**Left robot hand with five fingers, for arms and humanoids**

**Who needs it**
- Firms that run their own robot arms for handling, kitting and tending. They now change grippers for each object.
- Their own technicians repair the hands, and a stopped arm costs more than a spare finger.

**What it must do**
- Close each finger on its own. Swing the thumb across the palm and bend it, independently.
- Press with 8 N at each fingertip and 10 N at the thumb tip.
- Carry 28 kg at rest, on a handle hooked in the four fingers.
- Close the fingers fully in 0.4 s when empty.
- Keep its grip when the supply fails.
- Feel touch at all five tips.
- Survive a knock on the back of a fingertip.

**Limits**
- Mass: 700 g at most.
- Wrist face to fingertip: 225 mm at most. Palm width without the thumb: 100 mm at most.
- Dry indoor use.

**What it fits**
- Arm adapter: six M4 screws on a 50 mm circle.
- Supply: 24 V, 7 A at peak, with CAN, through one plug at the wrist.

**Repair**
- A technician with hand tools changes one finger without disturbing the others.
- The electronics can be reached without taking the fingers apart.

**Business**
- 500 hands a year.
- Works cost: 2,000 euros at most, including bought parts.

**Who makes it**
- A precision machine shop with two fitters for assembly.
- It cuts no gears, and there is money for only a few injection moulds.

# The design

**What the hook and the grip ask**

Two loads matter. The grip is 8 N at a fingertip. The hook is 28 kg, or 275 N over four fingers: 69 N each. I take the handle 32 mm in front of the knuckles, with the fingers nearly open. The hook load is static, but it goes through every pin of a finger.

A finger needs two joints to wrap round an object. Three joints in the thumb make eleven in all. A motor for each joint would add five gearmotors of about 16 g to a hand of about 620 g. That alone reaches the 700 g limit, before their housings, and costs five more drives. So six motors drive the motions that must be independent, and the five tip joints follow through links. Tendons could do the same, but each finger change would then mean threading and tensioning a cord.

**A drive that holds without power**

A worm at the knuckle would hold too. But with a linked tip joint the hook asks 69 N x (32 + 0.7 x 26) mm = 3.5 N m at a knuckle, which is 580 N on the teeth of a wheel of 6 mm radius, and we cut no gears. A ball screw runs backwards under load and would need six brakes. I choose a plain M4 x 0.7 stainless screw in a bronze push rod. Its lead angle is 3.6°, so it holds as long as friction is above about 0.06.

The motor is a bought 12 mm coreless type with a 9:1 planetary head. The fanned fingers bring the index and middle motors to about 13.6 mm between centres at their tails, so a 12 mm motor leaves a small gap. At 32,000 rpm the rod runs at 32,000 / 60 / 9 x 0.7 = 41 mm/s. A finger's stroke is 12 mm. Closing in 0.36 s takes 33 mm/s on average.

For force I assume 7.1 mN m/A, 85% efficiency in the gears and 35% in the screw, which gives 170 N/A. The current limit of 0.9 A gives 153 N. The motor bears only 0.3 A for good, so the board switches it off once the grip is reached and the screw holds.

- **Finger:** the rod acts on the knuckle with a lever of 9.1 mm when open, but only 5.8 mm when closed. There, 8 N at the tip, counting the linked tip joint, acts on about 68 mm. That asks 8 x 68 / 5.8 = 94 N of the rod. At 153 N the tip gives 13 N.
- **Thumb swing:** the lever is 7.5 mm at least, so 1.15 N m. A side force of 10 N at the tip, 97 mm from the axis when the thumb is fully open, asks 0.97 N m.
- **Thumb bend:** the lever is 7.8 mm at least, so 1.19 N m. I estimate that 10 N at the tip asks 121 N of the rod, which a test must confirm.

One cylinder serves all six motions. The cost limit decides this: 3,000 equal units a year share fixtures, spares and one assembly bench. Two 4 x 9 mm thrust bearings hold the screw, one on each side of its collar. The gearmotor's M10 x 0.5 nose is screwed in until the end play is gone. A parallel key takes the screw's torque, and a slide potentiometer reads the rod's position.

**Fitting six cylinders in a palm and a thumb**

Four cylinders stand behind their fingers. The fifth lies across the foot of the palm and swings the thumb through a bronze shoe in a forked crank. The sixth lies inside the thumb. Its motor runs through the bend axis, so the thumb turns on two short trunnions, not on a through pin.

Fingers, thumb, board and shells are screwed to one milled 6061 plate, and the shells carry none of the hook load. The plate is 5 mm thick at the foot and 3.5 mm at the board. The hook bends it with 275 N x 37 mm = 10 N m. In the clear field below the finger cylinders' seats, 69 mm wide, that is about 72 MPa. The seats and screw holes above are thinner, which leaves them to a pull test. At the wrist, the upper two M3 screws stand 12.4 mm above the seat's lower edge and take about 390 N each.

**A finger that pulls hard but gives to a knock**

The rod pulls a drive link whose pin lies 10 mm in front of the knuckle. A coupling link runs from a lug above the knuckle to the tip and closes it by about 0.9° for each degree of the knuckle on average, and by 0.7° near the open end, where the hook hangs.

Under the hook, the rod holds about 370 N and the coupling link about 460 N. The 2 mm drive pin seats about 1.1 mm deep in each cheek: 390 / (2 x 2 x 1.1) = 89 MPa. That is too much for a moulded plastic finger, so the segments are milled from 6061. The brackets and drive links are 7075. The coupling link is 2 mm wear steel, because a pin bears directly in its slot.

That slot is the answer to knocks. Its outer end pulls the tip closed, and a torsion spring holds the pin there. A blow on the back of the open tip slides the pin 4 mm along the slot, and the tip folds by more than 30°. Toward opening, the link stays rigid, as the hook needs. The thumb tip does the same by lifting off a rest pin.

**Where moulds pay**

At 500 a year I spend mould money on what would be wasteful to mill: two PC-ABS palm shells and the thumb's sleeve, which makes three injection moulds. The rubber and silicone skins need six press moulds besides. The shells' side walls lean 1.5°. Edges where the mould halves shut on each other lean 3.5°, so the finger openings narrow from 16.2 to 14.8 mm toward the front. Flat links are laser-cut and reamed. Aluminium parts are milled, the flange and wrist neck after turning, and bushes and rods are turned.

Motors, bearings, potentiometers, dowel pins, tactile arrays and the wrist plug are bought.

**Leads that survive motion and repair**

One board behind the plate holds six bridges and eleven sockets. Each fingertip's leads leave by a grommet, pass beside the drive link and lie bonded in a groove of that finger's own cylinder, so they come out with it. The thumb's leads stand in a service loop that is 20 mm longer than its motions draw out. Only the thumb is booted. Dry indoor use lets the finger joints stay open.

**Building and opening it**

The fitters build cylinders first, then complete fingers. The plate goes on the wrist neck, then the swing cylinder, the fingers, the palm shell, the thumb, its boot, sleeve and tip, the board, the back shell and the flange.

For repair, four radial screws free the flange, and five more free the back shell. The board and all its plugs are then open. A fourth fixing, from behind, keeps the palm shell in place. One finger comes out with its cylinder after two plugs and four screws, all clear of the board.

**Check against the brief**

- Fingertip 8 N: met by calculation, with 13 N at the closed end, where it is least.
- Thumb tip 10 N: to be tested.
- 28 kg hook: to be tested. The test must include a deeper curl, where the rod's lever is shorter. With the fingers hanging nearly open, the pads slope down by 41° toward their ends, so the handle slips off below a friction of about 0.86. The rod's force in a curl that holds it has to be worked out first.
- Closing in 0.4 s: not shown. At 41 mm/s the stroke alone takes 0.29 s. Starting and braking must be calculated from the rotor's inertia and the friction, then timed.
- Grip without power: met by the lead angle, as the screw's assumed 35% efficiency implies a friction of about 0.1, against 0.06. Worn, greased threads are to be tested.
- Independent motions: met, with six motors. Touch at five tips: met for the grip. The hook puts 69 N on fingertip sensors made for 20 N, so their maker must confirm the overload, or the segment must take it beside them.
- Knock: to be tested. Only blows that fold a tip toward the palm are absorbed, not sideways ones.
- Mass 700 g: met, about 620 g before leads, which have 80 g left.
- Length 225 mm: met, about 203 mm with the fingers fully open. Palm 100 mm: met, about 87 mm.
- Adapter: met, six 4.5 mm holes on a 50 mm circle.
- Supply 7 A: met. Six motors at 0.9 A and the board take 5.6 A. One wrist plug carries 24 V and CAN.
- Dry indoor use: met. The open finger joints would not suit wet work.
- Finger change: met for the four fingers, open for the thumb. Access to the board: met, after nine screws.
- Works cost: not costed. Quotes and the fitters' hours must be summed against the 2,000 euros before release. The six equal cylinders, the linked tips and the limit of three injection moulds serve it.

The weak spots are my own trades. The boot is bonded at both ends, so a thumb repair costs a boot. It needs clamped ends instead, which aren't in the model yet. The following joints have no sensors, so the hand doesn't know when a knock has folded a tip.

design.py (build123d, millimetres) builds the pieces and their assembly, and ends with product, the parts list, where each made piece names the folder of its shop programs. Its other words: bodies: what moves as one, the first standing still; joins: how the copies of a body hold; joints: a tree, each at 0 in the pose drawn; flexible: thin and springy; loops: pins that close a linkage; couples: gears, screws, belts and cables; followers: pushed along until they touch; springs: their two ends; cables: drawn only; order: each copy with the way it comes from, and how far; show: about six seconds of the product at work; stands: false if it is held, hung or bolted down; mounted: what a wall, door or bench holds; slings: cloth or cord fast to two bodies; bends: pressed aside as the other moves; carries: the load of its use; yearly: how many are made in a year; spec: the ratings, loads, sizes and flows of such a product; drives: what moves each axis; tools: tool points with their payload. Part 1 of 3:

FILE: design.py
"""Left five-finger linkage hand: eleven joints, six electric cylinders."""

import functools
import math
from bisect import bisect
from itertools import accumulate

from build123d import *


# ---------------------------------------------------------------- fits
RUN = 0.05  # play of a pin in its running hole
PIN, KNUCKLE_PIN = 2, 3  # H7 holes for the hardened pins
PRESS, BEARING_PRESS = 0.02, 0.006  # interference of pins and bushes, and of the thrust bearings' shaft washers
LEAD_IN, DEBURR = 0.3, 0.1
GLUE = 0.05
SEAT = 0.5  # depth of the seats that locate units on the frame
LINK_T, LINK_SLOT = 2, 2.2
FORK_HALF = 4  # half the width of the knuckle brackets
DRAFT, SHUT_OFF = 1.5, 3.5  # lean of moulded walls, and of edges along which the halves of a mould shut on each other

# ---------------------------------------------------------------- wrist
FLANGE_D, FLANGE_T, FLANGE_CHAMFER = 60, 3, 0.4
FLANGE_PCD, FLANGE_HOLE, FLANGE_HOLES = 50, 4.5, 6  # PCD 50 for M4
COLLAR_D, COLLAR_TOP, SPIGOT_D = 28, 9.5, 22
COLLAR_FLAT, COLLAR_SCREW_Z = 13.3, 6.3
COLLAR_ANGLES = (45, 135, 225, 315)
NECK_BOTTOM, NECK_D, NECK_FLARE_D, NECK_FLARE_Z = 2, 32, 33, 12
NECK_BOSS_D, NECK_TOP = 27, 25
NECK_BORE, NECK_FLOOR = 14, 15
TENON_HALF = 12.5  # the frame's tenon in the back of the neck
NECK_SCREWS = [(x, z) for z in (12.9, 22) for x in (-9.5, 9.5)]
PLUG = (13.6, 5.2, 12)  # XT30 2+2 plug
PLATE_D, PLATE_T, PLATE_PCD, PLATE_ANGLES = 21, 1, 17.2, (192, 270, 348)

# ---------------------------------------------------------------- palm
PALM_BASE, WALL, SHELL_FILLET, PAD_T = 14, 1.8, 0.8, 1
# z, half width, depth of the front, depth of the back, fullness of the back
PALM = [(12, 21, 14.2, 15.8, 3.5), (14, 26.5, 15.4, 16.2, 3.5), (18, 34, 17.7, 16.5, 3.6), (22, 37.8, 19.5, 16.6, 3.7), (28, 40, 20.3, 16.6, 3.8),
        (38, 41.7, 20.4, 16.6, 3.8), (55, 42.7, 20.4, 16.6, 3.8), (75, 42.9, 20.4, 16.6, 3.8), (95, 42.4, 20.4, 16.4, 4), (110, 41.6, 20.3, 15, 5),
        (124, 41.2, 20, 12.8, 6.5), (139, 41, 19.6, 9.2, 7)]
FRONT_FULLNESS, TOP_EDGE_R = 2.7, 1.2
NECK_BLEND = [(NECK_FLARE_D / 2, PALM_BASE), (18.6, 18), (19.6, 24)]  # radius and z: the neck's flare runs out in the palm's front
PALM_TOP = [(-46, 111), (-40, 113.3), (-26, 118), (-5, 120.4), (20.5, 116.2), (38, 109.5), (46, 105.8)]  # x, z
SLOT_HALF, SLOT_FRONT, SLOT_SPAN = 8.1, -11.6, (-23, -11)  # a finger is drawn out with its cylinder through its opening, which narrows from the parting to its front
HOOD_HALF, HOOD_WALL, HOOD_DROP, HOOD_ROOT_R = 8.1, 1.25, 3.2, 1.5  # the back shell's hoods behind the knuckles, and the round ends of the gaps between them
LIP_H, LIP_IN, LIP_OUT, LIP_PLAY, LIP_SPAN = 1.2, 1.75, 1.05, 0.2, (22, 105)
THUMB_NOTCH = [(-48, 75.5), (-33, 75.5), (-22.5, 71), (-16.5, 61.5), (-14.6, 49), (-15.2, 36), (-17.5, 26), (-22, 21.3), (-32, 20.8), (-48, 20.8)]
NOTCH_BAR = 5.5  # height of the wall that stays beside the thumb's opening
BOOT_FLANGE = [(-48, 82), (-33, 82), (-21, 79.8), (-14, 73), (-10.8, 61), (-10.2, 49), (-10.8, 36), (-14, 25), (-21, 18.8), (-32, 18), (-48, 18)]  # flush with the pad
PAD_EDGE = [(-48, 100), (-30, 101.5), (-17.8, 102), (-5, 100.9), (7.6, 98.8), (13, 96.4), (16.3, 92), (18, 86), (20.4, 69), (22.4, 54.5), (24, 49),
            (27.2, 45.2), (34, 41.2), (41, 38), (48, 36.5)]
PAD_FOOT = [(48, 20), (33, 21.8), (18, 24.4), (2.4, 25), (-8, 24), (-17, 21.3), (-25, 19.8), (-36, 19.5), (-48, 19.5)]
PAD_BACK = -0.8
BEAD = [(-0.8, -0.7), (2.9, -0.7), (0.1, PAD_T), (-0.8, PAD_T)]  # section of the raised edge: up from the pad, out of the skin
STUD_D, STUD_H, STUD_PITCH, STUD_ROW, STUD_ORIGIN = 2.1, 0.45, 4.26, 2.1, (-32.8, 96)
STUD_SPANS = [(0, 14), (1, 17), (0, 18), (1, 19), (0, 20), (5, 21), (6, 22), (7, 21), (8, 22), (9, 21), (10, 22), (11, 21), (12, 22), (13, 23), (12, 22), (13, 23),
              (12, 22), (13, 23), (12, 22), (13, 23), (12, 24), (13, 23), (12, 24), (13, 25), (12, 24), (13, 25), (12, 26), (13, 27), (12, 28), (13, 29), (12, 28), (13, 29)]  # in half pitches
PALM_SCREWS = [(-19.4, 112), (-0.3, 112.1), (18.8, 108.7)]  # they clamp both shells to the frame
SHELL_SCREW = (-2, 42.6)  # holds the palm shell's foot from behind the frame
FOOT_SCREWS = [(-18.2, 6), (18.2, 6)]  # x, y: up through the back shell's floor into the frame
BACK_POSTS, POST_D, TUBE_D = [(0, 94), (-8, 37)], 2.4, 5  # the posts keep the back shell off the board
INSERT_D, INSERT_L = 3.5, 4  # heat-set insert M2.5
LIGHT_AT, LIGHT_D = (0, 84), 2

# ---------------------------------------------------------------- frame and main board
FRAME_FRONT, FRAME_BACK, BOARD_Y = 3.5, 7, 8.5
FRAME_FOOT, FRAME_FIELD = 16, 48  # between these heights, and in its tenon, the frame is as thick as the board's bosses
FRAME_SIDES = [(-21, FRAME_FOOT, 2), (-33.6, 22, 2), (-33.9, 72, 6), (-39, 82, 6), (-39, 94, 6), (38, 94, 6), (38, 80, 6), (31, 21.5, 3), (21, FRAME_FOOT, 2)]  # x, z, corner radius
TONGUE_HALF, TONGUE_DROP = 6.4, 5.4  # the tongues that carry the knuckles
TONGUE_ROOTS = (108, 115.4, 116.5, 112.3, 103)  # z beside and between them
FRAME_WINDOWS = [(0, 20.5, 10, 7), (-13.2, 43, 12.5, 5.5), (10, 43, 9.4, 5.5), (-19.2, 102.6, 4.2, 10.4), (17.6, 99.6, 4.2, 10.4)]  # x, z, width, height: ways for leads and plugs
WINDOW_R, WINDOW_CHAMFER = 2.05, 0.4
BOARD_SIZE, BOARD_R, BOARD_T, BOARD_AT = (63, 41), 3, 1.2, (0, 69)
BOARD_HOLES = [(x, y) for y in (-10.5, 11.4) for x in (-28.4, 28.4)]
BOARD_BOSS_D = 4.5

# ---------------------------------------------------------------- electric cylinder
# z = 0 is the rod's pin when it is fully in; the base lies toward +y.
ROD_D, ROD_NOSE, ROD_TAIL, ROD_SLOT, ROD_OVERRUN = 7, 2.4, -20, 2.5, 0.3  # so far past fully in, the rod's tail stops flat on the thrust bearing
SCREW_D, SCREW_PITCH, SCREW_TIP, NUT_L = 4, 0.7, -3.6, 8.5
KEY, KEY_Z, KEY_FLOOR = (3, 3, 6), -15.2, 2.4  # parallel key DIN 6885 A, pressed into the nut: it takes the screw's torque to the housing, and is one size up to fill the way that the link needs
ROD_WINDOW, ROD_WINDOW_TOP, ROD_WINDOW_R = 4.3, -2.6, 1.05  # the screw's room between the nut and the solid fork
BEARING_BORE, BEARING_D, BEARING_W, WASHER_T = 4, 9, 4, 1.2  # thrust ball bearing F4-9M
JOURNAL_D = BEARING_BORE + BEARING_PRESS
BEARING_Z, SCREW_COLLAR_D, SCREW_COLLAR = ROD_TAIL - ROD_OVERRUN, 7, 1
MOTOR_D, MOTOR_L, MOTOR_FLATS, MOTOR_TERMINALS = 12, 27.5, 11, (0.8, 2.4)
MOTOR_NOSE_D, MOTOR_PITCH, MOTOR_THREAD, MOTOR_RELIEF, MOTOR_RESERVE = 10, 0.5, 5, 1.6, 0.6  # the nose has so much thread in hand each way to set the bearings
MOTOR_Z = BEARING_Z - 2 * BEARING_W - SCREW_COLLAR
SCREW_END, THREAD_END = MOTOR_Z + 0.2, BEARING_Z - 0.8
BLADE_T, BLADE_L = 1.2, 2.2  # the gearmotor's flat-sided shaft in the screw's slot
HOUSING_HALF, HOUSING_BASE, HOUSING_R = 6, 8, 1.6
HOUSING_NOSE, HOUSING_TAIL = 7, MOTOR_Z - MOTOR_THREAD
HOUSING_TOPS, HOUSING_STEPS = (-6, -4.5, -2.2), (-19.4, -1.9)  # over the bearings, under the potentiometer, on the nose
WAY_W, WAY_FLOOR = KEY[0] + 2 * RUN, 5.5  # one way for the key, the potentiometer's peg and the link or crank
FLANK_GROOVE, FLANK_GROOVE_AT, FLANK_RUN_OUT = 1.3, (1.9, 1.5), 8  # square, in both flanks; y, and z of its end: it leads a fingertip's leads past the palm shell's screw tubes
HOUSING_SCREWS = [(3.3, 2), (-3.3, -7)]  # x, z: a driver reaches both past the main board
POT, POT_Z, SLIDER = (8, 1.6, 17.4), -10.65, (2.9, 1, 2.4)  # slide potentiometer
PEG_Z, PEG, PEG_NOTCH, PEG_PLAY = -17.2, (2.4, 1.5), -2.6, 0.2  # its flat peg lies in a notch across the rod, clear of the floor

# ---------------------------------------------------------------- fingers: (y, z) from the knuckle, y toward the back
FINGERS = {"index": (-30.6, 133.5, -4.5), "middle": (-10.2, 139, 0), "ring": (10.2, 134, 4), "little": (30.6, 128.5, 6)}  # x, z, fan
KNUCKLE_RANGE = {"index": 72.3, "middle": 72.9, "ring": 73.1, "little": 72.6}
KNUCKLE_SPEED = {"index": 213, "middle": 208, "ring": 202, "little": 201}
KNUCKLE_OPEN = -3
TIP_JOINT = (-6, 23.4)
COUPLER_ANCHOR, COUPLER_CRANK = (0, 5.45), (-5.8, 2.2)  # the crank is measured from the tip joint
DRIVE_CRANK, DRIVE_LINK_L, ROD_Y, ROD_IN = (-10, 2), 21, -4, -30
COUPLER_SLOT, COUPLER_SLANT = 4, 16  # a knock folds the open tip by 43 degrees along this slot, which slants clear of the spring
EYE_R, BUSHED_EYE_R, SHANK_HALF, SHANK_BLEND, LUG_R, HUB_R = 2, 2.6, 1.4, 3.1, 2.3, 3
DRIVE_HEAD_HALF, DRIVE_HEAD_L = 4.1, 10.7
BRACKET_FRONT, ANCHOR_HALF = -1.6, 2.6
STOP_ANGLE, STOP_FRONT, STOP_RELIEF = -5, -2.1, 1.3  # at this knuckle angle the rod's nose meets a square step of the bracket
BRACKET_SCREWS, ANCHOR_FLOOR = (-9, -20), ((-5, 1.1), (5, 5.1))
FINGER_HALF, FINGER_BACK, FINGER_FRONT, FINGER_WAIST, CHEEK_HALF = 7.5, 2.6, -14.4, -8.8, 6.3
FINGER_WALL, FINGER_R, BORE_HALF, GAP_HALF, GAP_TOP = 1.2, 3, 5.2, 4.7, 10
CHEEK_END, CHEEK_R = (-10.8, -6.2), 1.6
FRONT_WALL, BACK_WALL = (3, 15.8), (3.6, 25.2)  # from, to
FINGER_PAD_Z, FINGER_PAD_HORN, FINGER_PAD_NOTCH = (0.7, 14.6), 19.6, (4.6, 2)
RIB_PITCH, RIB_GAP, RIB_DEPTH = 1.45, 0.55, 0.35
# From the tip joint: front y, z, back y, z
DISTAL = [(-12.6, 4.5, 8, 1, 7.4), (-13.6, 10, 5.6, 10, 7.5), (-15.6, 14, 1.8, 16.6, 7.6), (-19.3, 17.6, -3.8, 23, 7.7), (-24.5, 21.6, -11.8, 28.8, 7.9),
          (-29.5, 25.9, -19.8, 33, 7.9), (-33.2, 29.8, -26, 35.9, 7.1), (-35.3, 33.1, -30.4, 37.2, 5.3), (-35.7, 35.6, -33.6, 37.3, 2.4)]
DISTAL_FULLNESS = 2.5
DISTAL_BASE = ((-15, 7.5), (10, 2.8))
DISTAL_SEAT = [(-15, 10, 0), (-14.6, 21.4, 10), (-35, 39, 0)]  # the pad's edge
SENSOR = (10.4, 15.2, 2.6)  # tactile array of 9.6 x 14.4 on its carrier
DISTAL_SENSOR_AT, PLUG_RECESS = 12.4, (7, 2.6, -4)  # diameter, depth, and place under the sensor
LEAD_HOLE_D, LEAD_HOLE, GROMMET = 3.2, ((4.2, 3.9), (-17.6, 27.4)), (2, 3, 4)  # the grommet's bore, diameter and length
LEAD_SPOT, GROMMET_AT = (3.6, 2.8), 1.8  # diameter and depth of the spot face on which the lead's hole starts, and depth of the grommet's outer end
JOINT_HALF, JOINT_R = 5, 2.6  # the tip joint's lugs
COIL_POCKET, GIVE_POCKET = (3.3, -3.3, 4), (LINK_SLOT / 2, -10.5, 8.2)  # half width, front and floor of the rooms for the spring and the link's end
POCKET_BACKS, POCKET_R = (6, COIL_POCKET[1] + 0.5), 1.05
KNUCKLE_BUSH = (KNUCKLE_PIN, 3, 5.4, 0.6)  # pin, length, flange diameter and thickness
TIP_BUSH, EYE_BUSH = (3.2, 10.3), (3, 2.4)  # diameter and length

# ---------------------------------------------------------------- thumb
SWING_AT, SWING_ANGLE, SWING_RANGE = (-28, -11.5), 31.2, (-35, 45)
SWING_Z, SWING_ROD_IN = 32, -21.5
CRANK_REACH, CRANK_SLOT_FROM, CRANK_HALVES, CRANK_SCREWS = 11.3, 5.8, (4.1, 3), (5.4, 10.2)  # the fork's half width at its root and its end
SWING_STOP, HORN_FOOT, HORN_R = 46, -7, 0.4  # at this swing the crank's horn, in the rod's window, meets the nut square, in front of the screw
SHOE, SHOE_R = (3.7, 3.6), 0.5  # the bronze block that slides in the fork
SWING_BUSH, SWING_COLLAR_D, SWING_FLOAT = (4, 3.8, 7, 0.6), 6.5, 0.3
HUB_BORE = 4.1  # passes over the journal before it grips the shaft
BLOCK_R, BLOCK_T, BLOCK_FACES, BLOCK_SCREW = 5.7, 4.4, (25.9, 40.5), 3.2
BASE_HUB_R, BASE_GAP, BASE_HALF, BASE_EAR_R = 3.7, 9.1, 12.6, 5.2
BASE_WAY = 8  # width of the way between its arms, through which the motor's leads swing
BASE_TOP, SHAFT_FOOT = BLOCK_FACES[1] - SWING_BUSH[3] - SWING_FLOAT / 2, BLOCK_FACES[0] + SWING_BUSH[3] + SWING_FLOAT / 2
BEND_AT, BEND_LEAN = (30.8, 55.2), 37  # out from the swing axis, and z
BEND_RANGE, THUMB_TIP_RANGE = (-22, 35), (-22, 49)
BEND_SEAT_D, BEND_PIN_L, BEND_FLANGE, BEND_SCREW_R = 4, 6.2, (10.2, 1.2), 3.6  # the trunnions, pressed through the base's ears and screwed on by their flanges
BEND_BUSH = (KNUCKLE_PIN, 2.2, 5.4, 0.5)
# (y, z) from the bend joint, z along the thumb and y toward its back.
THUMB_JOINT, THUMB_ANCHOR = (-2, 57), (-10.5, -1)
THUMB_ROD_Y, THUMB_ROD_IN, THUMB_LINK_L = 3, 38, 14
SPINE_FRONT, FOOT_HALF, HEAD_HALF, HEAD_BACK, HEAD_GAP, HEAD_CHAMFER = -7.5, 8.5, 8.1, -0.9, 5.5, 0.8
MOTOR_PLAY = 0.3  # in its channel
LEAD_GROOVE = (1.5, 1.5)  # width and depth, down the front of the spine
SIDE_LINK_T, SIDE_LINK_X, SIDE_LINK_BOW = 1.5, 6.2, (4.2, 41)
ANCHOR_BUSH = (PIN, SIDE_LINK_T, 4.2, 1.3)  # its flange is the spacer to the base's ear
CRANK_LINK_X, CRANK_PIN_D, REST_AT = 3.65, 3.5, 5.2  # the crank plates, their shouldered pin, and the radius of the pin that the tip rests on
CRANK_SPIGOT, CRANK_THREAD_L, LINK_SINK = (2.4, 0.8), 4, 3.1  # the pin's spigots in the side links' eyes, which are countersunk outside only
SLEEVE_HALF, SLEEVE_Y, SLEEVE_R = 10.3, (-9.7, 11.6), (3, 5.4)  # radii of the front and the back corners
SLEEVE_WALL, SLEEVE_SPIGOT, SLEEVE_FOOT, SLEEVE_STEP = 2.05, 1, 27.5, 36.3
SLEEVE_LEAN = 0.55  # draft
SPIGOT_SHARPER, BORE_SHARPER = 1.1, 1.5  # their back corners leave room for the side links' eyes to pass
SLEEVE_TOP = [(-12, 48.6, 0), (-4.6, 56, 2), (0.3, 59, 1.5), (2.2, 55, 4), (5.8, 52.3, 4), (14, 52.6, 0)]
SLEEVE_KEY_Y, SLEEVE_KEY_W, SLEEVE_KEY_END, SLEEVE_KEY_ROOT_R, SLEEVE_RIM_R = 1.3, 1.8, 28.8, 1.2, 0.5
SLEEVE_SCREWS = [(-2.6, 54), (-2.8, 48.4)]
SLEEVE_SEAT_Z, SLEEVE_SPLIT = 53.5, [(2, 25), (-0.4, 63)]  # where the bore's front closes on the frame, and y, z of the line on which it meets the bore's back
THUMB_PAD_EDGE, THUMB_PAD_FOOT, THUMB_PAD_SUNK, THUMB_PAD_PROUD = -6.4, 40.5, 0.6, 0.5  # it wraps the sleeve's front corners
# From the thumb's tip joint, z up: front y, z, back y, z, half width.
THUMB_TIP = [(-4.2, -7, 18.3, -7, 9.9), (-3.9, 4, 18.1, 4, 9.75), (-3.5, 11, 18, 11, 9.6), (-1.9, 19, 17.8, 19, 9.2), (0.9, 25, 17.6, 25, 8.6),
             (4.2, 29.2, 17.3, 29.2, 7.5), (8, 32, 16.6, 32, 5.6), (11.4, 33.4, 15, 33.4, 2.3)]
THUMB_TIP_FULLNESS = 3.2
THUMB_TIP_EDGE = [(-7, 7.4, 0), (-0.5, 4.4, 4), (4, 0.4, 6), (12.6, -5.4, 3), (16.4, -2.2, 3), (21, -1.6, 0)]
THUMB_SEAT = [(-7, 11.3, 0), (-0.2, 12.6, 2), (10.4, 29.4, 9), (21, 33.6, 0)]
THUMB_SENSOR_AT, TIP_WAY = 9.6, (4.6, 6.5, 5)  # y, diameter and length of the way for the sensor's lead and plugs
THUMB_CRANK, TIP_SCREWS = (6.4, -6.4), [(2.8, 3.7), (8.9, 2.4)]
CORE_HALF, CORE_LUG_HALF, CORE_LUG_R, CORE_BUSH = 7.6, 3.5, 3.6, (5.2, 7.2)
CORE_BACK, CORE_TOP, CORE_R, CORE_POCKET = 12, 8.3, 1.8, (2.3, 4)  # half width and floor of the room for the spring
TIP_SOCKET, TIP_SOCKET_Y = (5.4, 6, 2), 8.5  # the tip unplugs here
TIP_SLACK_AT, TIP_SLACK_R = (2.3, 8), 2.3  # the bow in the sensor's leads, over the spring, which the opening tip draws out
TIP_ROOM, TIP_ROOM_R, TIP_ROOM_TOP = (7.7, -1.6, 16.2), 3.1, 11.6  # half width, front, back
# The middle of the boot's wall in rings, out from the swing axis: top y, z, bottom y, z, half width, how far the sides fall back toward the palm, fullness.
# Its two creases hold the length that the thumb draws out at the ends of its range.
BOOT = [(-5, 77.6, -5, 19.6, 16.2, 0, 3.2), (7.5, 77.6, 6.5, 19.6, 16.2, 4, 3.2), (11.3, 79.3, 10.5, 19.4, 20, 4.7, 3), (14.6, 80, 14.6, 21, 21.3, 5.2, 2.7),
        (16.5, 78.2, 17, 24, 19.8, 5.7, 2.7), (16.6, 70.2, 17.1, 28.2, 14, 5.8, 3.1), (17.9, 68, 18.7, 29.8, 12.8, 5.9, 3.4), (19.3, 69.8, 20.8, 29.4, 14.3, 6.1, 3.2),
        (19.9, 74, 24.4, 29.4, 18.4, 6.9, 2.7), (21.6, 75.4, 30, 31.4, 19.9, 7.5, 2.6), (23.2, 74, 33.2, 35.4, 18.7, 7.5, 2.6), (23.6, 70.2, 33.2, 39.8, 15.8, 6.1, 2.8),
        (24.9, 69, 34.8, 41.6, 15, 5, 2.9), (27.2, 72, 39.4, 44.8, 15.6, 3.5, 2.8), (31.4, 76.2, 45.9, 54.2, 14.2, 1.5, 3), (35.9, 80, 52.3, 64.2, 12, 0, 3.8),
        (39, 82.5, 56.2, 69.5, 10.6, 0, 4.6)]
BOOT_WALL, BOOT_RINGS, BOOT_RUN = 1, 77, 3

# ---------------------------------------------------------------- springs and wiring
SPRING_WIRE, SPRING_PITCH = 0.6, 0.61
# Coil radius, whole turns, preload in degrees, and direction and length of the fixed and the moving leg.
# Both work from about 12 to 23 N mm over a full stroke, which is 600 to 1220 MPa at the inside of the coil.
FINGER_SPRING, THUMB_SPRING = (2.3, 8, 68, ((-62, 10.85), (90, 8))), (3.4, 6, 90, ((163, 5.9), (87, 5.8)))
LEG_HOLE_D = 0.8
THREE_CORE, MOTOR_CORE, TWIN = 1.1, 0.6, 0.5  # diameters of the leads
BAND_L, BAND_WALL, BANDS = 4, 0.4, ((-18.4, 0), (-8, 140))  # heat-shrink bands on the thumb's motor, over its own leads and the potentiometer's: z, and angle from the front
TIE, TIE_HEAD, TIE_Y = (1.8, 0.9), (2.8, 3.4, 3.6), -5.5  # the cable tie round the upper swing block: width and thickness of its strap
LOOP_AT, LOOP_R = (-24.2, -13.4, 57), 5.2  # the service loop of the thumb's leads
# The main board's sockets: x, number of contacts, and the edge that it stands on (-1 bottom, 1 top).
SOCKETS = {"index motor": (-27.2, 2, -1), "thumb": (-17.7, 9, -1), "middle motor": (-8.2, 2, -1), "supply": (2, 4, -1), "ring motor": (12.2, 2, -1), "little motor": (18.1, 2, -1),
           "swing": (25.5, 5, -1), "index sensors": (-22, 7, 1), "middle sensors": (-11, 7, 1), "ring sensors": (11, 7, 1), "little sensors": (22, 7, 1)}
PLUG_CONTACTS = [(-4.2, 0), (0.8, 0), (4.3, -0.9), (4.3, 0.9)]  # 24 V, 0 V, CAN high, CAN low


# ================================================================ geometry helpers
def turned(point, degrees):
    c, s = math.cos(math.radians(degrees)), math.sin(math.radians(degrees))
    return (point[0] * c - point[1] * s, point[0] * s + point[1] * c)


def plus(a, b):
    return (a[0] + b[0], a[1] + b[1])


def belt(*wheels):
    """The face inside a belt that runs anticlockwise round wheels (u, v, radius); a negative radius is a hollow, 0 a corner."""
    spans = []
    for (u0, v0, r0), (u1, v1, r1) in zip(wheels, wheels[1:] + wheels[:1]):
        a = math.atan2(v1 - v0, u1 - u0) - math.asin((r1 - r0) / math.hypot(u1 - u0, v1 - v0))
        way, out = Vector(math.cos(a), math.sin(a)), Vector(math.sin(a), -math.cos(a))
        spans.append((Vector(u0, v0) + out * r0, Vector(u1, v1) + out * r1, way))
    edges = []
    for (start, end, way), (after, _, _) in zip(spans, spans[1:] + spans[:1]):
        edges.append(Edge.make_line(start, end))
        if (after - end).length > 1e-6:
            edges.append(Edge.make_tangent_arc(end, way, after))
    return Face(Wire(edges))


def outline(*corners):
    """A polygon through corners (u, v) or (u, v, radius of that corner)."""
    if sum(a[0] * b[1] - b[0] * a[1] for a, b in zip(corners, corners[1:] + corners[:1])) < 0:
        corners = corners[::-1]
    wheels = []
    for k, corner in enumerate(corners):
        here, r = Vector(*corner[:2]), corner[2] if len(corner) > 2 else 0
        back, on = ((Vector(*corners[j % len(corners)][:2]) - here).normalized() for j in (k - 1, k + 1))
        centre = here + (back + on) * (r / abs(back.cross(on).Z)) if r else here
        wheels.append((centre.X, centre.Y, math.copysign(r, on.cross(back).Z)))
    return belt(*wheels)


def oblong(half, v0, v1, r=0.0):
    return outline((-half, v0, r), (half, v0, r), (half, v1, r), (-half, v1, r))


def waist(at, eye, way):
    """The hollow wheels, right and left, between a link's eye at (0, at) and its shank, which leaves up (1) or down (-1)."""
    side = SHANK_HALF + SHANK_BLEND
    return [(s * side, at + way * (math.sqrt((eye + SHANK_BLEND) ** 2 - side**2) + 0.1), -SHANK_BLEND) for s in (1, -1)]


def curved(*runs):
    """A face bounded by smooth curves through the runs of points, joined by straight lines."""
    edges = []
    for run, after in zip(runs, runs[1:] + runs[:1]):
        if len(run) > 1:
            edges.append(Edge.make_spline([Vector(*p) for p in run]))
        edges.append(Edge.make_line(run[-1], after[0]))
    return Face(Wire(edges))


def smooth(rows, count):
    """So many rows at even steps, on curves that pass through the given rows and never overshoot them."""
    steps = [math.dist(a[:4], b[:4]) for a, b in zip(rows, rows[1:])]
    rates = [[(v - u) / h for u, v in zip(a, b)] for a, b, h in zip(rows, rows[1:], steps)]
    slopes = [rates[0], *([2 * p * q / (p + q) if p * q > 0 else 0 for p, q in zip(a, b)] for a, b in zip(rates, rates[1:])), rates[-1]]
    starts, out = [0, *accumulate(steps)], []
    for i in range(count):
        k = min(bisect(starts, s := i * starts[-1] / (count - 1)), len(steps)) - 1
        t, h = (s - starts[k]) / steps[k], steps[k]
        out.append([(1 + 2 * t) * (1 - t) ** 2 * a + t * (1 - t) ** 2 * h * p + t * t * (3 - 2 * t) * b + t * t * (t - 1) * h * q
                    for a, b, p, q in zip(rows[k], rows[k + 1], slopes[k], slopes[k + 1])])
    return out


def between(rows, keys, key):
    """The row at key, where keys rise along the rows."""
    k = max(min(bisect(keys, key), len(rows) - 1), 1)
    t = (key - keys[k - 1]) / (keys[k] - keys[k - 1])
    return [a + (b - a) * t for a, b in zip(rows[k - 1], rows[k])]


def arch(half, high, fullness, count, lean=0.0):
    """Points at even steps over half a superellipse, from +half to -half; lean is its draft."""
    fine = []
    for k in range(401):
        rise, side = math.sin(k * math.pi / 400) ** (2 / fullness) if 0 < k < 400 else 0, math.cos(k * math.pi / 400)
        fine.append(((half - lean * high * rise) * math.copysign(abs(side) ** (2 / fullness), side), high * rise))
    run = [0, *accumulate(math.dist(a, b) for a, b in zip(fine, fine[1:]))]
    return [between(fine, run, run[-1] * k / count) for k in range(count + 1)]


def ring(y0, z0, y1, z1, half, fall, fullness, inset=0.0):
    """Points round an oval section that spans from (y0, z0) to (y1, z1) in side view, starting at the latter."""
    centre, span = Vector(0, (y0 + y1) / 2, (z0 + z1) / 2), Vector(0, y1 - y0, z1 - z0)
    across, wide = span.normalized(), half - inset
    side = arch(span.length / 2 - inset, wide, fullness, 14)
    return [centre + across * u + Vector(x, 0, 0) + across.cross(Vector(1, 0, 0)) * fall * (x / wide) ** 2
            for u, x in side[:-1] + [(u, -x) for u, x in side[:0:-1]]]


def loops_through(rings):
    return [Wire([Edge.make_spline(r, periodic=True, parameters=list(range(len(r) + 1)))]) for r in rings]


def lofted(rings, ruled=False):
    return Solid.make_loft(loops_through(rings), ruled)


def smooth_tip(rows, fullness):
    return lofted([ring(*row, 0, fullness) for row in smooth(rows, 30)])


def ribbed_tip(rows, fullness, start):
    """A fingertip from start along its front to its end, with a groove round it at every rib pitch."""
    fine = smooth(rows, 120)
    run = [0, *accumulate(math.dist(a[:2], b[:2]) for a, b in zip(fine, fine[1:]))]
    stations = [(run[-1], 0)]
    while (s := stations[-1][0] - RIB_PITCH + RIB_GAP) > start:
        stations += [(s, 0), (s - RIB_GAP / 2, RIB_DEPTH), (s - RIB_GAP, 0)]
    return lofted([ring(*between(fine, run, s), 0, fullness, inset - 0.1) for s, inset in stations[::-1]], ruled=True)


def prism(face, plane, start, end):
    """The face, laid on the plane and drawn along the plane's normal from start to end."""
    return Solid.extrude(plane.offset(start) * face, plane.z_dir * (end - start))


def across(face, half=30):
    """A side view (y, z) drawn right across the piece."""
    return prism(face, Plane.YZ, -half, half)


def seat_plane(seat, along):
    """The flat of a pad's seat: y runs up it, z out of it."""
    a, b = max(zip(seat, seat[1:]), key=lambda pair: math.dist(pair[0][:2], pair[1][:2]))
    way = Vector(0, b[0] - a[0], b[1] - a[1]).normalized()
    return Plane(Vector(0, *a[:2]) + way * along, (1, 0, 0), Vector(1, 0, 0).cross(way))


def bore(origin, way, d, depth, sink=0.0, point=False, sunk=0.02):
    """What a drill takes away, with a 90 degree countersink of diameter sink, and with its 118 degree point if the hole is blind."""
    mouth = [(sink / 2, -sunk), (sink / 2, 0), (d / 2, (sink - d) / 2)] if sink else [(d / 2, -sunk)]
    section = outline((0, -sunk), *mouth, (d / 2, depth), (0, depth + point * d / 2 * math.tan(math.radians(31))))
    return Plane(origin, z_dir=way) * Solid.revolve(Plane.XZ * section, 360, Axis.Z)


def cross_hole(at, d, half):
    """A reamed hole along x through a width of twice half, with a lead-in at both ends."""
    r, lead = d / 2, d / 2 + LEAD_IN
    section = outline((0, -half - 2), (lead, -half - 2), (lead, -half), (r, LEAD_IN - half), (r, half - LEAD_IN), (lead, half), (lead, half + 2), (0, half + 2))
    return Plane((0, *at), z_dir=(1, 0, 0)) * Solid.revolve(Plane.XZ * section, 360, Axis.Z)


def eye_hole(at, d, thickness, *sinks):
    """A hole through a flat link with a lead-in on both faces, or countersunk so far across on the lower and the upper one."""
    return [bore((*at, z), Z * way, d, thickness, sink) for (z, way), sink in zip(((0, 1), (thickness, -1)), sinks or [d + 2 * LEAD_IN] * 2)]


def cut(*tools):
    add(list(tools), mode=Mode.SUBTRACT)


X, Y, Z = Vector(1, 0, 0), Vector(0, 1, 0), Vector(0, 0, 1)
FRONT = Plane.XZ  # a front view (x, z); its normal points out of the palm
CLEAR = {1.6: 1.8, 2: 2.2, 2.5: 2.7, 3: 3.4}  # clearance holes
SINK = {1.6: 2.5, 2: 4.5, 2.5: 4.8}  # countersinks

# ================================================================ where the units stand
KNUCKLES = {name: Pos(x, 0, z) * Rot(0, fan, 0) for name, (x, z, fan) in FINGERS.items()}
SWING = Pos(*SWING_AT, 0) * Rot(0, 0, 180 - SWING_ANGLE)
BEND = Pos(0, *BEND_AT) * Rot(-BEND_LEAN, 0, 0)
THUMB = SWING * BEND
TIP = THUMB * Pos(0, *THUMB_JOINT) * Rot(BEND_LEAN, 0, 0)
CYLINDERS = {**{name: place * Pos(0, ROD_Y, ROD_IN) for name, place in KNUCKLES.items()},
             "swing": Pos(SWING_ROD_IN, ROD_Y, SWING_Z) * Rot(0, -90, 0),
             "thumb": THUMB * Pos(0, THUMB_ROD_Y, THUMB_ROD_IN) * Rot(0, 0, 180)}
SEAT_Y = ROD_Y + HOUSING_BASE
LEAD_WAY = (Vector(0, *LEAD_HOLE[1]) - Vector(0, *LEAD_HOLE[0])).normalized()
COUPLER_END = plus(TIP_JOINT, COUPLER_CRANK)
DRIVE_END, STOP_END = ((ROD_Y, z - math.sqrt(DRIVE_LINK_L**2 - (ROD_Y - y) ** 2)) for y, z in (DRIVE_CRANK, turned(DRIVE_CRANK, STOP_ANGLE)))
COUPLER_L = math.dist(COUPLER_ANCHOR, COUPLER_END)
COUPLER_GIVE = plus((COUPLER_L, 0), turned((-COUPLER_SLOT, 0), -COUPLER_SLANT))  # the slot's far end, in the link's own axes
THUMB_CRANK_L, THUMB_CRANK_ANGLE = math.hypot(*THUMB_CRANK), math.degrees(math.atan2(*THUMB_CRANK[::-1]))
THUMB_CRANK_AT = plus(THUMB_JOINT, turned(THUMB_CRANK, BEND_LEAN))
THUMB_LINK_END = (THUMB_ROD_Y, THUMB_CRANK_AT[1] - math.sqrt(THUMB_LINK_L**2 - (THUMB_CRANK_AT[0] - THUMB_ROD_Y) ** 2))
BASE_ANCHOR = plus(BEND_AT, turned(THUMB_ANCHOR, -BEND_LEAN))
BEND_SCREWS = [plus(BEND_AT, turned((0, s * BEND_SCREW_R), -BEND_LEAN)) for s in (-1, 1)]
SWING_MIDDLE = sum(SWING_RANGE) / 2
CRANK_TURN = SWING_ANGLE - SWING_MIDDLE + 180  # the fork points straight back in the middle of the swing
SWING_PIN_X = SWING_AT[0] + (ROD_Y - SWING_AT[1]) * math.tan(math.radians(SWING_MIDDLE))
ROD_OUT = {**dict.fromkeys(FINGERS, DRIVE_END[1] - ROD_IN), "swing": SWING_ROD_IN - SWING_PIN_X, "thumb": THUMB_LINK_END[1] - THUMB_ROD_IN}
BLOCKS = [Pos(*SWING_AT, BLOCK_FACES[0]), Pos(*SWING_AT, BLOCK_FACES[1]) * Rot(0, 180, 0)]
BAND_PLACES = [THUMB * Pos(0, THUMB_ROD_Y, z) * Rot(0, 0, angle) for z, angle in BANDS]
TIE_PLACE = Pos(SWING_AT[0], TIE_Y, BLOCK_FACES[1] + BLOCK_T / 2)
DISTAL_SENSOR, THUMB_SENSOR = seat_plane(DISTAL_SEAT, DISTAL_SENSOR_AT), seat_plane(THUMB_SEAT, THUMB_SENSOR_AT)


def spot(place, x=0.0, y=0.0, z=0.0):
    return (place * Pos(x, y, z)).position


def heading(place, way):
    return spot(place, *way) - spot(place)


def front_view(place, *corners):
    """Corners (x, z, ...) of a unit, as they lie in the hand's front view."""
    return [((p := spot(place, c[0], 0, c[1])).X, p.Z, *c[2:]) for c in corners]


PALM_CYLINDERS = [CYLINDERS[name] for name in (*FINGERS, "swing")]
HOUSING_HOLES = [p for place in PALM_CYLINDERS for p in front_view(place, *HOUSING_SCREWS)]
BRACKET_HOLES = [p for place in KNUCKLES.values() for p in front_view(place, *[(0, z) for z in BRACKET_SCREWS])]
BLOCK_HOLES = [p for place in BLOCKS for p in front_view(place, (-BLOCK_SCREW, -BLOCK_T / 2), (BLOCK_SCREW, -BLOCK_T / 2))]
BOARD_BOSSES = [plus(BOARD_AT, hole) for hole in BOARD_HOLES]
PLATE_SCREWS = [turned((PLATE_PCD / 2, 0), angle) for angle in PLATE_ANGLES]


def frame_back(z):
    return BOARD_Y if z < FRAME_FIELD else FRAME_BACK


# ================================================================ wrist and frame
def make_flange():
    with BuildPart() as flange:
        with BuildSketch(Plane.XZ):
            r, c = SPIGOT_D / 2, FLANGE_CHAMFER
            Polygon((r + c, 0), (FLANGE_D / 2 - c, 0), (FLANGE_D / 2, c), (FLANGE_D / 2, FLANGE_T - c), (FLANGE_D / 2 - c, FLANGE_T), (COLLAR_D / 2, FLANGE_T),
                    (COLLAR_D / 2, COLLAR_TOP), (r + c, COLLAR_TOP), (r, COLLAR_TOP - c), (r, c), align=None)
        revolve(axis=Axis.Z)
        with Locations((0, 0, FLANGE_T)), PolarLocations(FLANGE_PCD / 2, FLANGE_HOLES, 90):
            Hole(FLANGE_HOLE / 2)
        with Locations((0, 0, FLANGE_T)), PolarLocations(COLLAR_FLAT, len(COLLAR_ANGLES), COLLAR_ANGLES[0]):
            Box(2, 12, COLLAR_TOP, align=(Align.MIN, Align.CENTER, Align.MIN), mode=Mode.SUBTRACT)
        cut(*[Rot(0, 0, a) * bore((COLLAR_FLAT, 0, COLLAR_SCREW_Z), -X, CLEAR[3], 4) for a in COLLAR_ANGLES])
    return flange.part


def make_wrist_neck():
    with BuildPart() as neck:
        with BuildSketch(Plane.XZ):
            r, top = (SPIGOT_D - RUN) / 2, PALM_BASE - 0.1
            Polygon((0, NECK_BOTTOM), (r - 0.5, NECK_BOTTOM), (r, NECK_BOTTOM + 0.5), (r, COLLAR_TOP), (NECK_D / 2, COLLAR_TOP), (NECK_D / 2, NECK_FLARE_Z),
                    (NECK_FLARE_D / 2, top - 0.4), (NECK_FLARE_D / 2, top), (NECK_BOSS_D / 2, top), (NECK_BOSS_D / 2, NECK_TOP),
                    (NECK_BORE / 2, NECK_TOP), (NECK_BORE / 2, NECK_FLOOR), (0, NECK_FLOOR), align=None)
        revolve(axis=Axis.Z)
        for width, floor in ((2 * (TENON_HALF + RUN), COLLAR_TOP), (NECK_D, top)):  # the frame's seat
            with Locations((0, FRAME_FRONT, floor)):
                Box(width, NECK_D, NECK_TOP, align=(Align.CENTER, Align.MIN, Align.MIN), mode=Mode.SUBTRACT)
        with BuildSketch():
            RectangleRounded(PLUG[0] + 2 * GLUE, PLUG[1] + 2 * GLUE, 1.6)
        extrude(amount=NECK_FLOOR, mode=Mode.SUBTRACT)
        cut(*[bore((x, FRAME_FRONT, z), -Y, 3, 8, point=True) for x, z in NECK_SCREWS])
        cut(*[Rot(0, 0, a) * bore((SPIGOT_D / 2, 0, COLLAR_SCREW_Z), -X, 3, 4.6) for a in COLLAR_ANGLES])
        cut(*[bore((*at, NECK_BOTTOM), Z, 1.6, 4.6) for at in PLATE_SCREWS])
    return neck.part


def make_plug_plate():
    with BuildPart() as plate:
        with BuildSketch():
            Circle(PLATE_D / 2)
            RectangleRounded(PLUG[0] + 0.3, PLUG[1] + 0.3, 1.6, mode=Mode.SUBTRACT)
        extrude(amount=PLATE_T)
        cut(*[bore((*at, 0), Z, CLEAR[1.6], PLATE_T, SINK[1.6]) for at in PLATE_SCREWS])
    return plate.part


def housing_footprint(play=0.0):
    h, r = HOUSING_HALF + play, HOUSING_R
    return [(-h, HOUSING_TAIL - play, r), (h, HOUSING_TAIL - play, r), (h, HOUSING_NOSE + play, r), (-h, HOUSING_NOSE + play, r)]


def window_view(x, z, width, height, more=0.0):
    return Pos(x, z) * oblong(width / 2 + more, -height / 2 - more, height / 2 + more, WINDOW_R + more)


def make_palm_frame():
    tongues = [c for place, left, right in zip(KNUCKLES.values(), TONGUE_ROOTS, TONGUE_ROOTS[1:]) for c in front_view(
        place, (-TONGUE_HALF, left - spot(place).Z, 2.2), (-TONGUE_HALF, -TONGUE_DROP, 1), (TONGUE_HALF, -TONGUE_DROP, 1), (TONGUE_HALF, right - spot(place).Z, 2.2))]
    tenon = [(TENON_HALF, FRAME_FOOT, 2.1), (TENON_HALF, COLLAR_TOP + 0.1, 1.6), (-TENON_HALF, COLLAR_TOP + 0.1, 1.6), (-TENON_HALF, FRAME_FOOT, 2.1)]
    with BuildPart() as frame:
        with BuildSketch(FRONT.offset(-BOARD_Y)):
            add(outline(*FRAME_SIDES[:5], *tongues, *FRAME_SIDES[5:], *tenon))
            add([window_view(*w) for w in FRAME_WINDOWS], mode=Mode.SUBTRACT)
        extrude(amount=BOARD_Y - FRAME_FRONT)
        with BuildSketch(FRONT.offset(-BOARD_Y)):
            add(oblong(50, FRAME_FIELD, 150))
            with Locations(BOARD_BOSSES):
                Circle(BOARD_BOSS_D / 2, mode=Mode.SUBTRACT)
        extrude(amount=BOARD_Y - FRAME_BACK, mode=Mode.SUBTRACT)
        cut(*[tapered(window_view(*w, WINDOW_CHAMFER), -y, window_view(*w), -y - s * WINDOW_CHAMFER) for w in FRAME_WINDOWS for y, s in ((FRAME_FRONT, 1), (frame_back(w[1]), -1))])
        with BuildSketch(FRONT.offset(-SEAT_Y)):
            for place in PALM_CYLINDERS:
                add(outline(*front_view(place, *housing_footprint(RUN))))
            for place in KNUCKLES.values():  # the bracket's seat, widened where the finger's cheeks swing past
                h, wide, foot = FORK_HALF + RUN, TONGUE_HALF + 0.5, ROD_IN + HOUSING_NOSE - 1
                add(outline(*front_view(place, (-h, foot), (h, foot), (h, -17), (wide, -17), (wide, 0), (-wide, 0), (-wide, -17), (-h, -17))))
            for place in BLOCKS:
                h = BLOCK_R + 2
                add(outline(*front_view(place, (-h, RUN, 1.6), (h, RUN, 1.6), (h, -BLOCK_T - RUN, 1.6), (-h, -BLOCK_T - RUN, 1.6))))
        extrude(amount=SEAT, mode=Mode.SUBTRACT)
        cut(*[bore((x, frame_back(z), z), -Y, CLEAR[2], 6, SINK[2]) for x, z in HOUSING_HOLES + BLOCK_HOLES])
        cut(*[bore((x, FRAME_BACK, z), -Y, CLEAR[2.5], 4, SINK[2.5]) for x, z in BRACKET_HOLES])
        cut(*[bore((x, BOARD_Y, z), -Y, d, 6) for d, holes in ((CLEAR[3], NECK_SCREWS), (CLEAR[2.5], [*PALM_SCREWS, SHELL_SCREW]), (2, BOARD_BOSSES)) for x, z in holes])
        cut(*[bore((x, y, FRAME_FOOT), Z, 2, 5) for x, y in FOOT_SCREWS])
    return frame.part


# ================================================================ palm shells, pad and boot
PALM_ROWS = smooth(PALM, 43)


def palm_row(z, inset=0.0):
    """Half width, front depth, back depth and back fullness at z, inset square to the skin."""
    keys = [r[0] for r in PALM_ROWS]
    row, below, above = (between(PALM_ROWS, keys, z + dz) for dz in (0, -1.5, 1.5))
    return [row[i] - inset * math.hypot(1, (above[i] - below[i]) / 3) for i in (1, 2, 3)] + [row[4]]


@functools.cache
def palm_skin(side, inset=0.0, past=0.0):
    """The front (side -1) or back (+1) half of the palm, reaching so far past the parting."""
    sections, lean = [], math.tan(math.radians(DRAFT))
    for z, *_ in PALM_ROWS:
        half, front, back, fullness = palm_row(z, inset)
        depth = (back if side > 0 else front) + past
        points = [Vector(x, side * (y - past), z) for x, y in arch(half, depth, fullness if side > 0 else FRONT_FULLNESS, 18, lean)]
        step = (points[1] - points[0]).length
        ways = [Vector(-lean, way * side, 0).normalized() * step for way in (1, -1)]
        sections.append(Wire([Edge.make_spline(points, ways, parameters=list(range(19)), scale=False), Edge.make_line(points[-1], points[0])]))
    return Solid.make_loft(sections)


def palm_surface(x, z, side=-1, inset=0.0):
    """The y of the skin at (x, z)."""
    half, front, back, fullness = palm_row(z, inset)
    points = arch(half, back if side > 0 else front, fullness if side > 0 else FRONT_FULLNESS, 120, math.tan(math.radians(DRAFT)))[::-1]
    return side * between(points, [p[0] for p in points], x)[1]


def tapered(root, start, tip, end):
    """One front view that runs into another, from start to end out of the palm."""
    return Solid.make_loft([FRONT.offset(start) * root.outer_wire(), FRONT.offset(end) * tip.outer_wire()], ruled=True)


def drafted(view, side, inset):
    """A front view, view(inset), drawn through one half of the palm with draft."""
    lean = math.tan(math.radians(DRAFT / 2))
    return tapered(view(inset - 3 * lean), 3 * side, view(inset + 25 * lean), -25 * side)


def shut_off(height):
    """How far an edge leans over this height, where the halves of a mould shut along it."""
    return height * math.tan(math.radians(SHUT_OFF))


def palm_view(inset):
    return curved([(x, z - inset) for x, z in PALM_TOP], [(PALM_TOP[-1][0], PALM_BASE + inset)], [(PALM_TOP[0][0], PALM_BASE + inset)])


def hood(place, inset):
    """The front view of the hood behind one knuckle."""
    return lambda more: outline(*front_view(place, *[(s * (HOOD_HALF - inset - more), z, 1.6 - inset) for s, z in
                                                     ((-1, -28 - inset), (1, -28 - inset), (1, -HOOD_DROP - inset - more), (-1, -HOOD_DROP - inset - more))]))


def rim_strip(sign, span, outer, inner):
    """A strip along the parting line, between two insets from the skin."""
    heights = [span[0] + (span[1] - span[0]) * k / 20 for k in range(21)]
    return curved([(sign * palm_row(z, outer)[0], z) for z in heights], [(sign * palm_row(z, inner)[0], z) for z in heights[::-1]])


def thumb_notch():
    return prism(curved(THUMB_NOTCH[1:-1], THUMB_NOTCH[-1:], THUMB_NOTCH[:1]), FRONT, NOTCH_BAR, 30)


def flange_view(inset=0.0):
    top, foot = BOOT_FLANGE[0][1], BOOT_FLANGE[-1][1]
    points = [(x - inset, z + inset * (top + foot - 2 * z) / (top - foot)) for x, z in BOOT_FLANGE]
    return curved(points[1:-1], points[-1:], points[:1])


def palm_blank(side, inset, past=0.0):
    """One half of the palm, solid, so far inside its skin."""
    bounds = drafted(palm_view, side, inset)
    if side > 0:
        bounds = bounds.fuse(*[drafted(hood(place, inset * HOOD_WALL / WALL), side, 0) for place in KNUCKLES.values()]).solid()
    if side > 0 and not inset:
        span = FINGERS["index"][0], FINGERS["little"][0]
        roots = bounds.edges().filter_by_position(Axis.X, *span).filter_by_position(Axis.Z, PALM_TOP[0][1], max(z for _, z in PALM_TOP) + 1)
        bounds = bounds.fillet(HOOD_ROOT_R, [edge for edge in roots if edge.bounding_box().size.Y > WALL])
    return palm_skin(side, inset, past).intersect(bounds).solid()

def palm_hollow(side):
    """The room inside a shell, with round corners at the floor and, in the front shell only, under the palm's top."""
    room = palm_blank(side, WALL, 1)
    skin = max((face for face in room.faces() if not face.is_planar), key=lambda face: face.area)
    return room.fillet(SHELL_FILLET, [edge for edge in skin.edges() if abs(edge.center().Y) > 2 and (side < 0 or edge.center().Z < NECK_TOP)])


def neck_blend(inset=0.0):
    """The swelling over the neck, so far inside its skin."""
    points = [Vector(r - inset, 0, z) for r, z in NECK_BLEND]
    foot, top = points[0], points[-1]
    section = Wire([Edge.make_three_point_arc(*points), *Wire.make_polygon([top, Z * top.Z, Z * foot.Z, foot], close=False).edges()])
    return Solid.revolve(Face(section), -180, Axis.Z).intersect(drafted(palm_view, -1, inset)).solid()


def neck_hole():
    return Solid.make_cone(NECK_BOSS_D / 2 + 0.2, NECK_BOSS_D / 2 + 0.21, WALL + 1.5, Plane.XY.offset(PALM_BASE - 1))


def tenon_notch():
    half, front, back = TENON_HALF + 1.3, -2, BOARD_Y + 2.2
    mouth = half + shut_off(back - front)
    return prism(outline((-mouth, front), (mouth, front), (half, back, 1), (-half, back, 1)), Plane.XY, PALM_BASE - 1, PALM_BASE + WALL + 0.5)


def boss(x, z, y, side, d):
    """A screw boss from y out to the middle of the shell's wall."""
    height = abs(palm_surface(x, z, side, WALL / 2.5) - y)
    return Solid.make_cone(d / 2, d / 2 + height * 0.012, height, Plane((x, y, z), z_dir=(0, side, 0)))


def palm_normal(x, z, inset=0.0):
    slope = lambda dx, dz: (palm_surface(x + dx, z + dz, -1, inset) - palm_surface(x - dx, z - dz, -1, inset)) / 0.4
    return Vector(slope(0.2, 0), -1, slope(0, 0.2)).normalized()


def pad_bead():
    """The raised edge that the palm pad lies against."""
    edge = Edge.make_spline([Vector(x, z) for x, z in PAD_EDGE])
    seen = [(p.X, p.Y) for p in edge.positions([k / 600 for k in range(601)]) if abs(p.X) < palm_row(p.Y)[0] - 0.35]
    fine = [(x, palm_surface(x, z), z, *palm_normal(x, z)) for x, z in seen]
    ends = [(math.copysign(palm_row(z)[0] - 0.05, x), 1, z, math.copysign(1, x), 0, 0) for x, z in (seen[0], seen[-1])]
    fine = [ends[0], *fine, ends[1]]
    run = [0, *accumulate(math.dist(a[:3], b[:3]) for a, b in zip(fine, fine[1:]))]
    sections = []
    for s in (run[-1] * k / 56 for k in range(57)):
        here, before, after = (between(fine, run, s + ds) for ds in (0, -1, 1))
        out = Vector(*here[3:]).normalized()
        up = out.cross(Vector(*after[:3]) - Vector(*before[:3])).normalized()
        sections.append(Wire.make_polygon([Vector(*here[:3]) + up * u + out * v for u, v in BEAD]))
    return split(Solid.make_loft(sections), FRONT, mode=Mode.PRIVATE).solid()


def palm_screw_seat(x, z):
    """The y of a palm screw's head: flush at the low side of the skin."""
    return palm_surface(x + math.copysign(SINK[2.5] / 2, x), z) + 0.15


def insert_hole(x, z, y, side):
    """The insert's seat in the boss that starts at y, and the room behind it as far as the shell's wall."""
    depth, plane = abs(palm_surface(x, z, side, WALL) - y), Plane((x, y, z), z_dir=(0, side, 0))
    return Solid.make_cone(INSERT_D / 2 + 0.02, INSERT_D / 2 - 0.02, INSERT_L, plane).fuse(Solid.make_cone(1.5, 1.5 - 0.01 * depth, depth, plane))


def screw_tube_bore(x, z):
    start = palm_screw_seat(x, z) + 1.2
    return Solid.make_cone(CLEAR[2.5] / 2, CLEAR[2.5] / 2 + 0.2, FRAME_FRONT - start, Plane((x, start, z), z_dir=Y))


FOOT_SEAT = PALM_BASE + 0.1


def finger_slots():
    view = lambda y: oblong(SLOT_HALF + shut_off(y), SLOT_SPAN[0] - shut_off(y - SLOT_FRONT), SLOT_SPAN[1] + shut_off(y))
    return [place * tapered(view(1), -1, view(SLOT_FRONT), -SLOT_FRONT) for place in KNUCKLES.values()]


def hood_reliefs():
    floor, foot = SEAT_Y + 0.4, -14
    view = lambda y: oblong(HOOD_HALF + 0.2 + shut_off(floor - y), foot - 1, 0.2 - HOOD_DROP + shut_off(floor - y))
    relief = across(outline((-1, foot), (floor, -5.5), (floor, 0), (-1, 0))).intersect(tapered(view(-2), 2, view(floor + 1), -floor - 1)).solid()
    return [place * relief for place in KNUCKLES.values()]


def make_palm_shell():
    with BuildPart() as shell:
        add(palm_blank(-1, 0))
        fillet(shell.edges().filter_by(lambda edge: edge.center().Y < -WALL).sort_by(Axis.Z)[-1], TOP_EDGE_R)
        add([pad_bead(), neck_blend()])
        cut(palm_hollow(-1))
        cut(neck_blend(WALL + 0.1))
        cut(thumb_notch(), neck_hole())
        cut(*finger_slots())
        add([boss(*SHELL_SCREW, FRAME_FRONT, -1, 2 * INSERT_D), *[boss(x, z, FRAME_FRONT, -1, TUBE_D) for x, z in PALM_SCREWS]])
        cut(insert_hole(*SHELL_SCREW, FRAME_FRONT, -1), *[screw_tube_bore(x, z) for x, z in PALM_SCREWS])
        cut(*[prism(rim_strip(sign, (LIP_SPAN[0] - 0.5, LIP_SPAN[1] + 0.5), LIP_OUT - LIP_PLAY, WALL + 1), FRONT, -1, LIP_H + 0.2) for sign in (-1, 1)])
        cut(*[bore((x, palm_screw_seat(x, z), z), Y, CLEAR[2.5], 1.2, SINK[2.5], sunk=3) for x, z in PALM_SCREWS])
    return shell.part


def make_back_shell(drilled=True):
    with BuildPart() as shell:
        add(palm_blank(1, 0))
        cut(palm_hollow(1), neck_hole())
        cut(tenon_notch())
        cut(*hood_reliefs())
        add([prism(rim_strip(sign, LIP_SPAN, LIP_OUT, LIP_IN), FRONT, -0.5, LIP_H) for sign in (-1, 1)])
        add([*[boss(x, z, FRAME_BACK, 1, 2 * INSERT_D) for x, z in PALM_SCREWS], *[boss(x, z, frame_back(z) + 0.2, 1, POST_D) for x, z in BACK_POSTS]])
        cut(*[insert_hole(x, z, FRAME_BACK, 1) for x, z in PALM_SCREWS])
        cut(bore((LIGHT_AT[0], 10, LIGHT_AT[1]), Y, LIGHT_D + 0.2, 10))
        if drilled:
            cut(*[bore((x, y, FOOT_SEAT), Z, CLEAR[2], 3, SINK[2], sunk=1) for x, y in FOOT_SCREWS])
    return shell.part


def pad_view():
    edge = Edge.make_spline([Vector(x, z) for x, z in PAD_EDGE])
    beside = [edge @ t - Vector(0, 0, 1).cross(edge % t) * (0.15 - BEAD[0][0]) for t in (k / 40 for k in range(41))]
    return curved([(p.X, p.Y) for p in beside], PAD_FOOT)


def pad_studs():
    studs = []
    for row, (first, last) in enumerate(STUD_SPANS):
        for column in range(first, last + 1, 2):
            x, z = STUD_ORIGIN[0] + column * STUD_PITCH / 2, STUD_ORIGIN[1] - row * STUD_ROW
            y, out = palm_surface(x, z, -1, -PAD_T), palm_normal(x, z, -PAD_T)
            studs.append(Solid.make_cylinder(STUD_D / 2, 2 * STUD_H, Plane(Vector(x, y, z) - out * STUD_H, z_dir=out)))
    return studs


@functools.cache
def make_palm_pad():
    with BuildPart() as pad:
        add(palm_skin(-1, -PAD_T))
        add(prism(pad_view(), FRONT, -PAD_BACK, 30), mode=Mode.INTERSECT)
        cut(palm_skin(-1, -GLUE))
        cut(prism(flange_view(), FRONT, -1, 30))
        add(pad_studs())
    return pad.part


@functools.cache
def boot_body(side):
    """The folded part of the boot as a solid, out to the outside (-1) or the inside (1) of its wall; it is lofted a few rings at a time."""
    rings, inset = [ring(*row) for row in smooth(BOOT, BOOT_RINGS)], side * BOOT_WALL / 2
    normal = lambda i, j: (rings[i][(j + 1) % 28] - rings[i][j - 1]).cross(rings[i + 1][j] - rings[i - 1][j]).normalized()
    folds = [[p + normal(i, j) * inset for j, p in enumerate(r)] for i, r in enumerate(rings[1:-2], 1)]
    short = Vector(0, *turned((0, 0.5), -BEND_LEAN)) * (side > 0)
    wires = loops_through([[p - Y * 0.5 * (side > 0) for p in ring(*BOOT[0], inset)], *folds, [p - short for p in ring(*BOOT[-1], inset)]])
    skin = [Shell.make_loft(wires[k:k + BOOT_RUN + 1]).face() for k in range(0, len(wires) - 1, BOOT_RUN)]
    return Solid(Shell([Face(wires[0]), *skin, Face(wires[-1])]))


def sleeve_key(play=0.0):
    r, root = SLEEVE_KEY_W / 2 + play, SLEEVE_KEY_ROOT_R - play
    out, low = r + 0.12 + root, SLEEVE_STEP - SLEEVE_KEY_ROOT_R + 0.2
    side = [(out, low, -root), (out + 0.5, SLEEVE_STEP + 0.5, 0)]
    return Pos(SLEEVE_KEY_Y, 0) * belt((0, SLEEVE_KEY_END + SLEEVE_KEY_W / 2, r), *side, *[(-u, v, r) for u, v, r in side[::-1]])


def boot_flange():
    """The flange lies on the palm shell in a notch of the pad."""
    return SWING.inverse() * palm_skin(-1, -PAD_T).intersect(prism(flange_view(0.1), FRONT, -PAD_BACK, 30)).solid()


def boot_blank():
    return boot_body(-1).fuse(BEND * sleeve_body(-0.1, SLEEVE_FOOT - 1.6, SLEEVE_STEP - 0.1, 0, SPIGOT_SHARPER)).fuse(boot_flange())


def boot_rooms():
    """What the boot leaves free: the palm that its flange lies on, its hollow, and the sleeve's spigot and key."""
    palm = [SWING.inverse() * room for room in (palm_skin(-1, -GLUE), Solid.make_box(120, 30, 120, Plane((-60, PAD_BACK - 0.2, 0))))]
    return [*palm, boot_body(1), BEND * sleeve_body(SLEEVE_SPIGOT - GLUE, SLEEVE_FOOT - 4, SLEEVE_STEP, 0, SPIGOT_SHARPER), BEND * across(sleeve_key(0.1))]


def make_thumb_boot():
    """In the thumb base's axes."""
    with BuildPart() as boot:
        add(boot_blank())
        for room in boot_rooms():
            cut(room)
    return boot.part
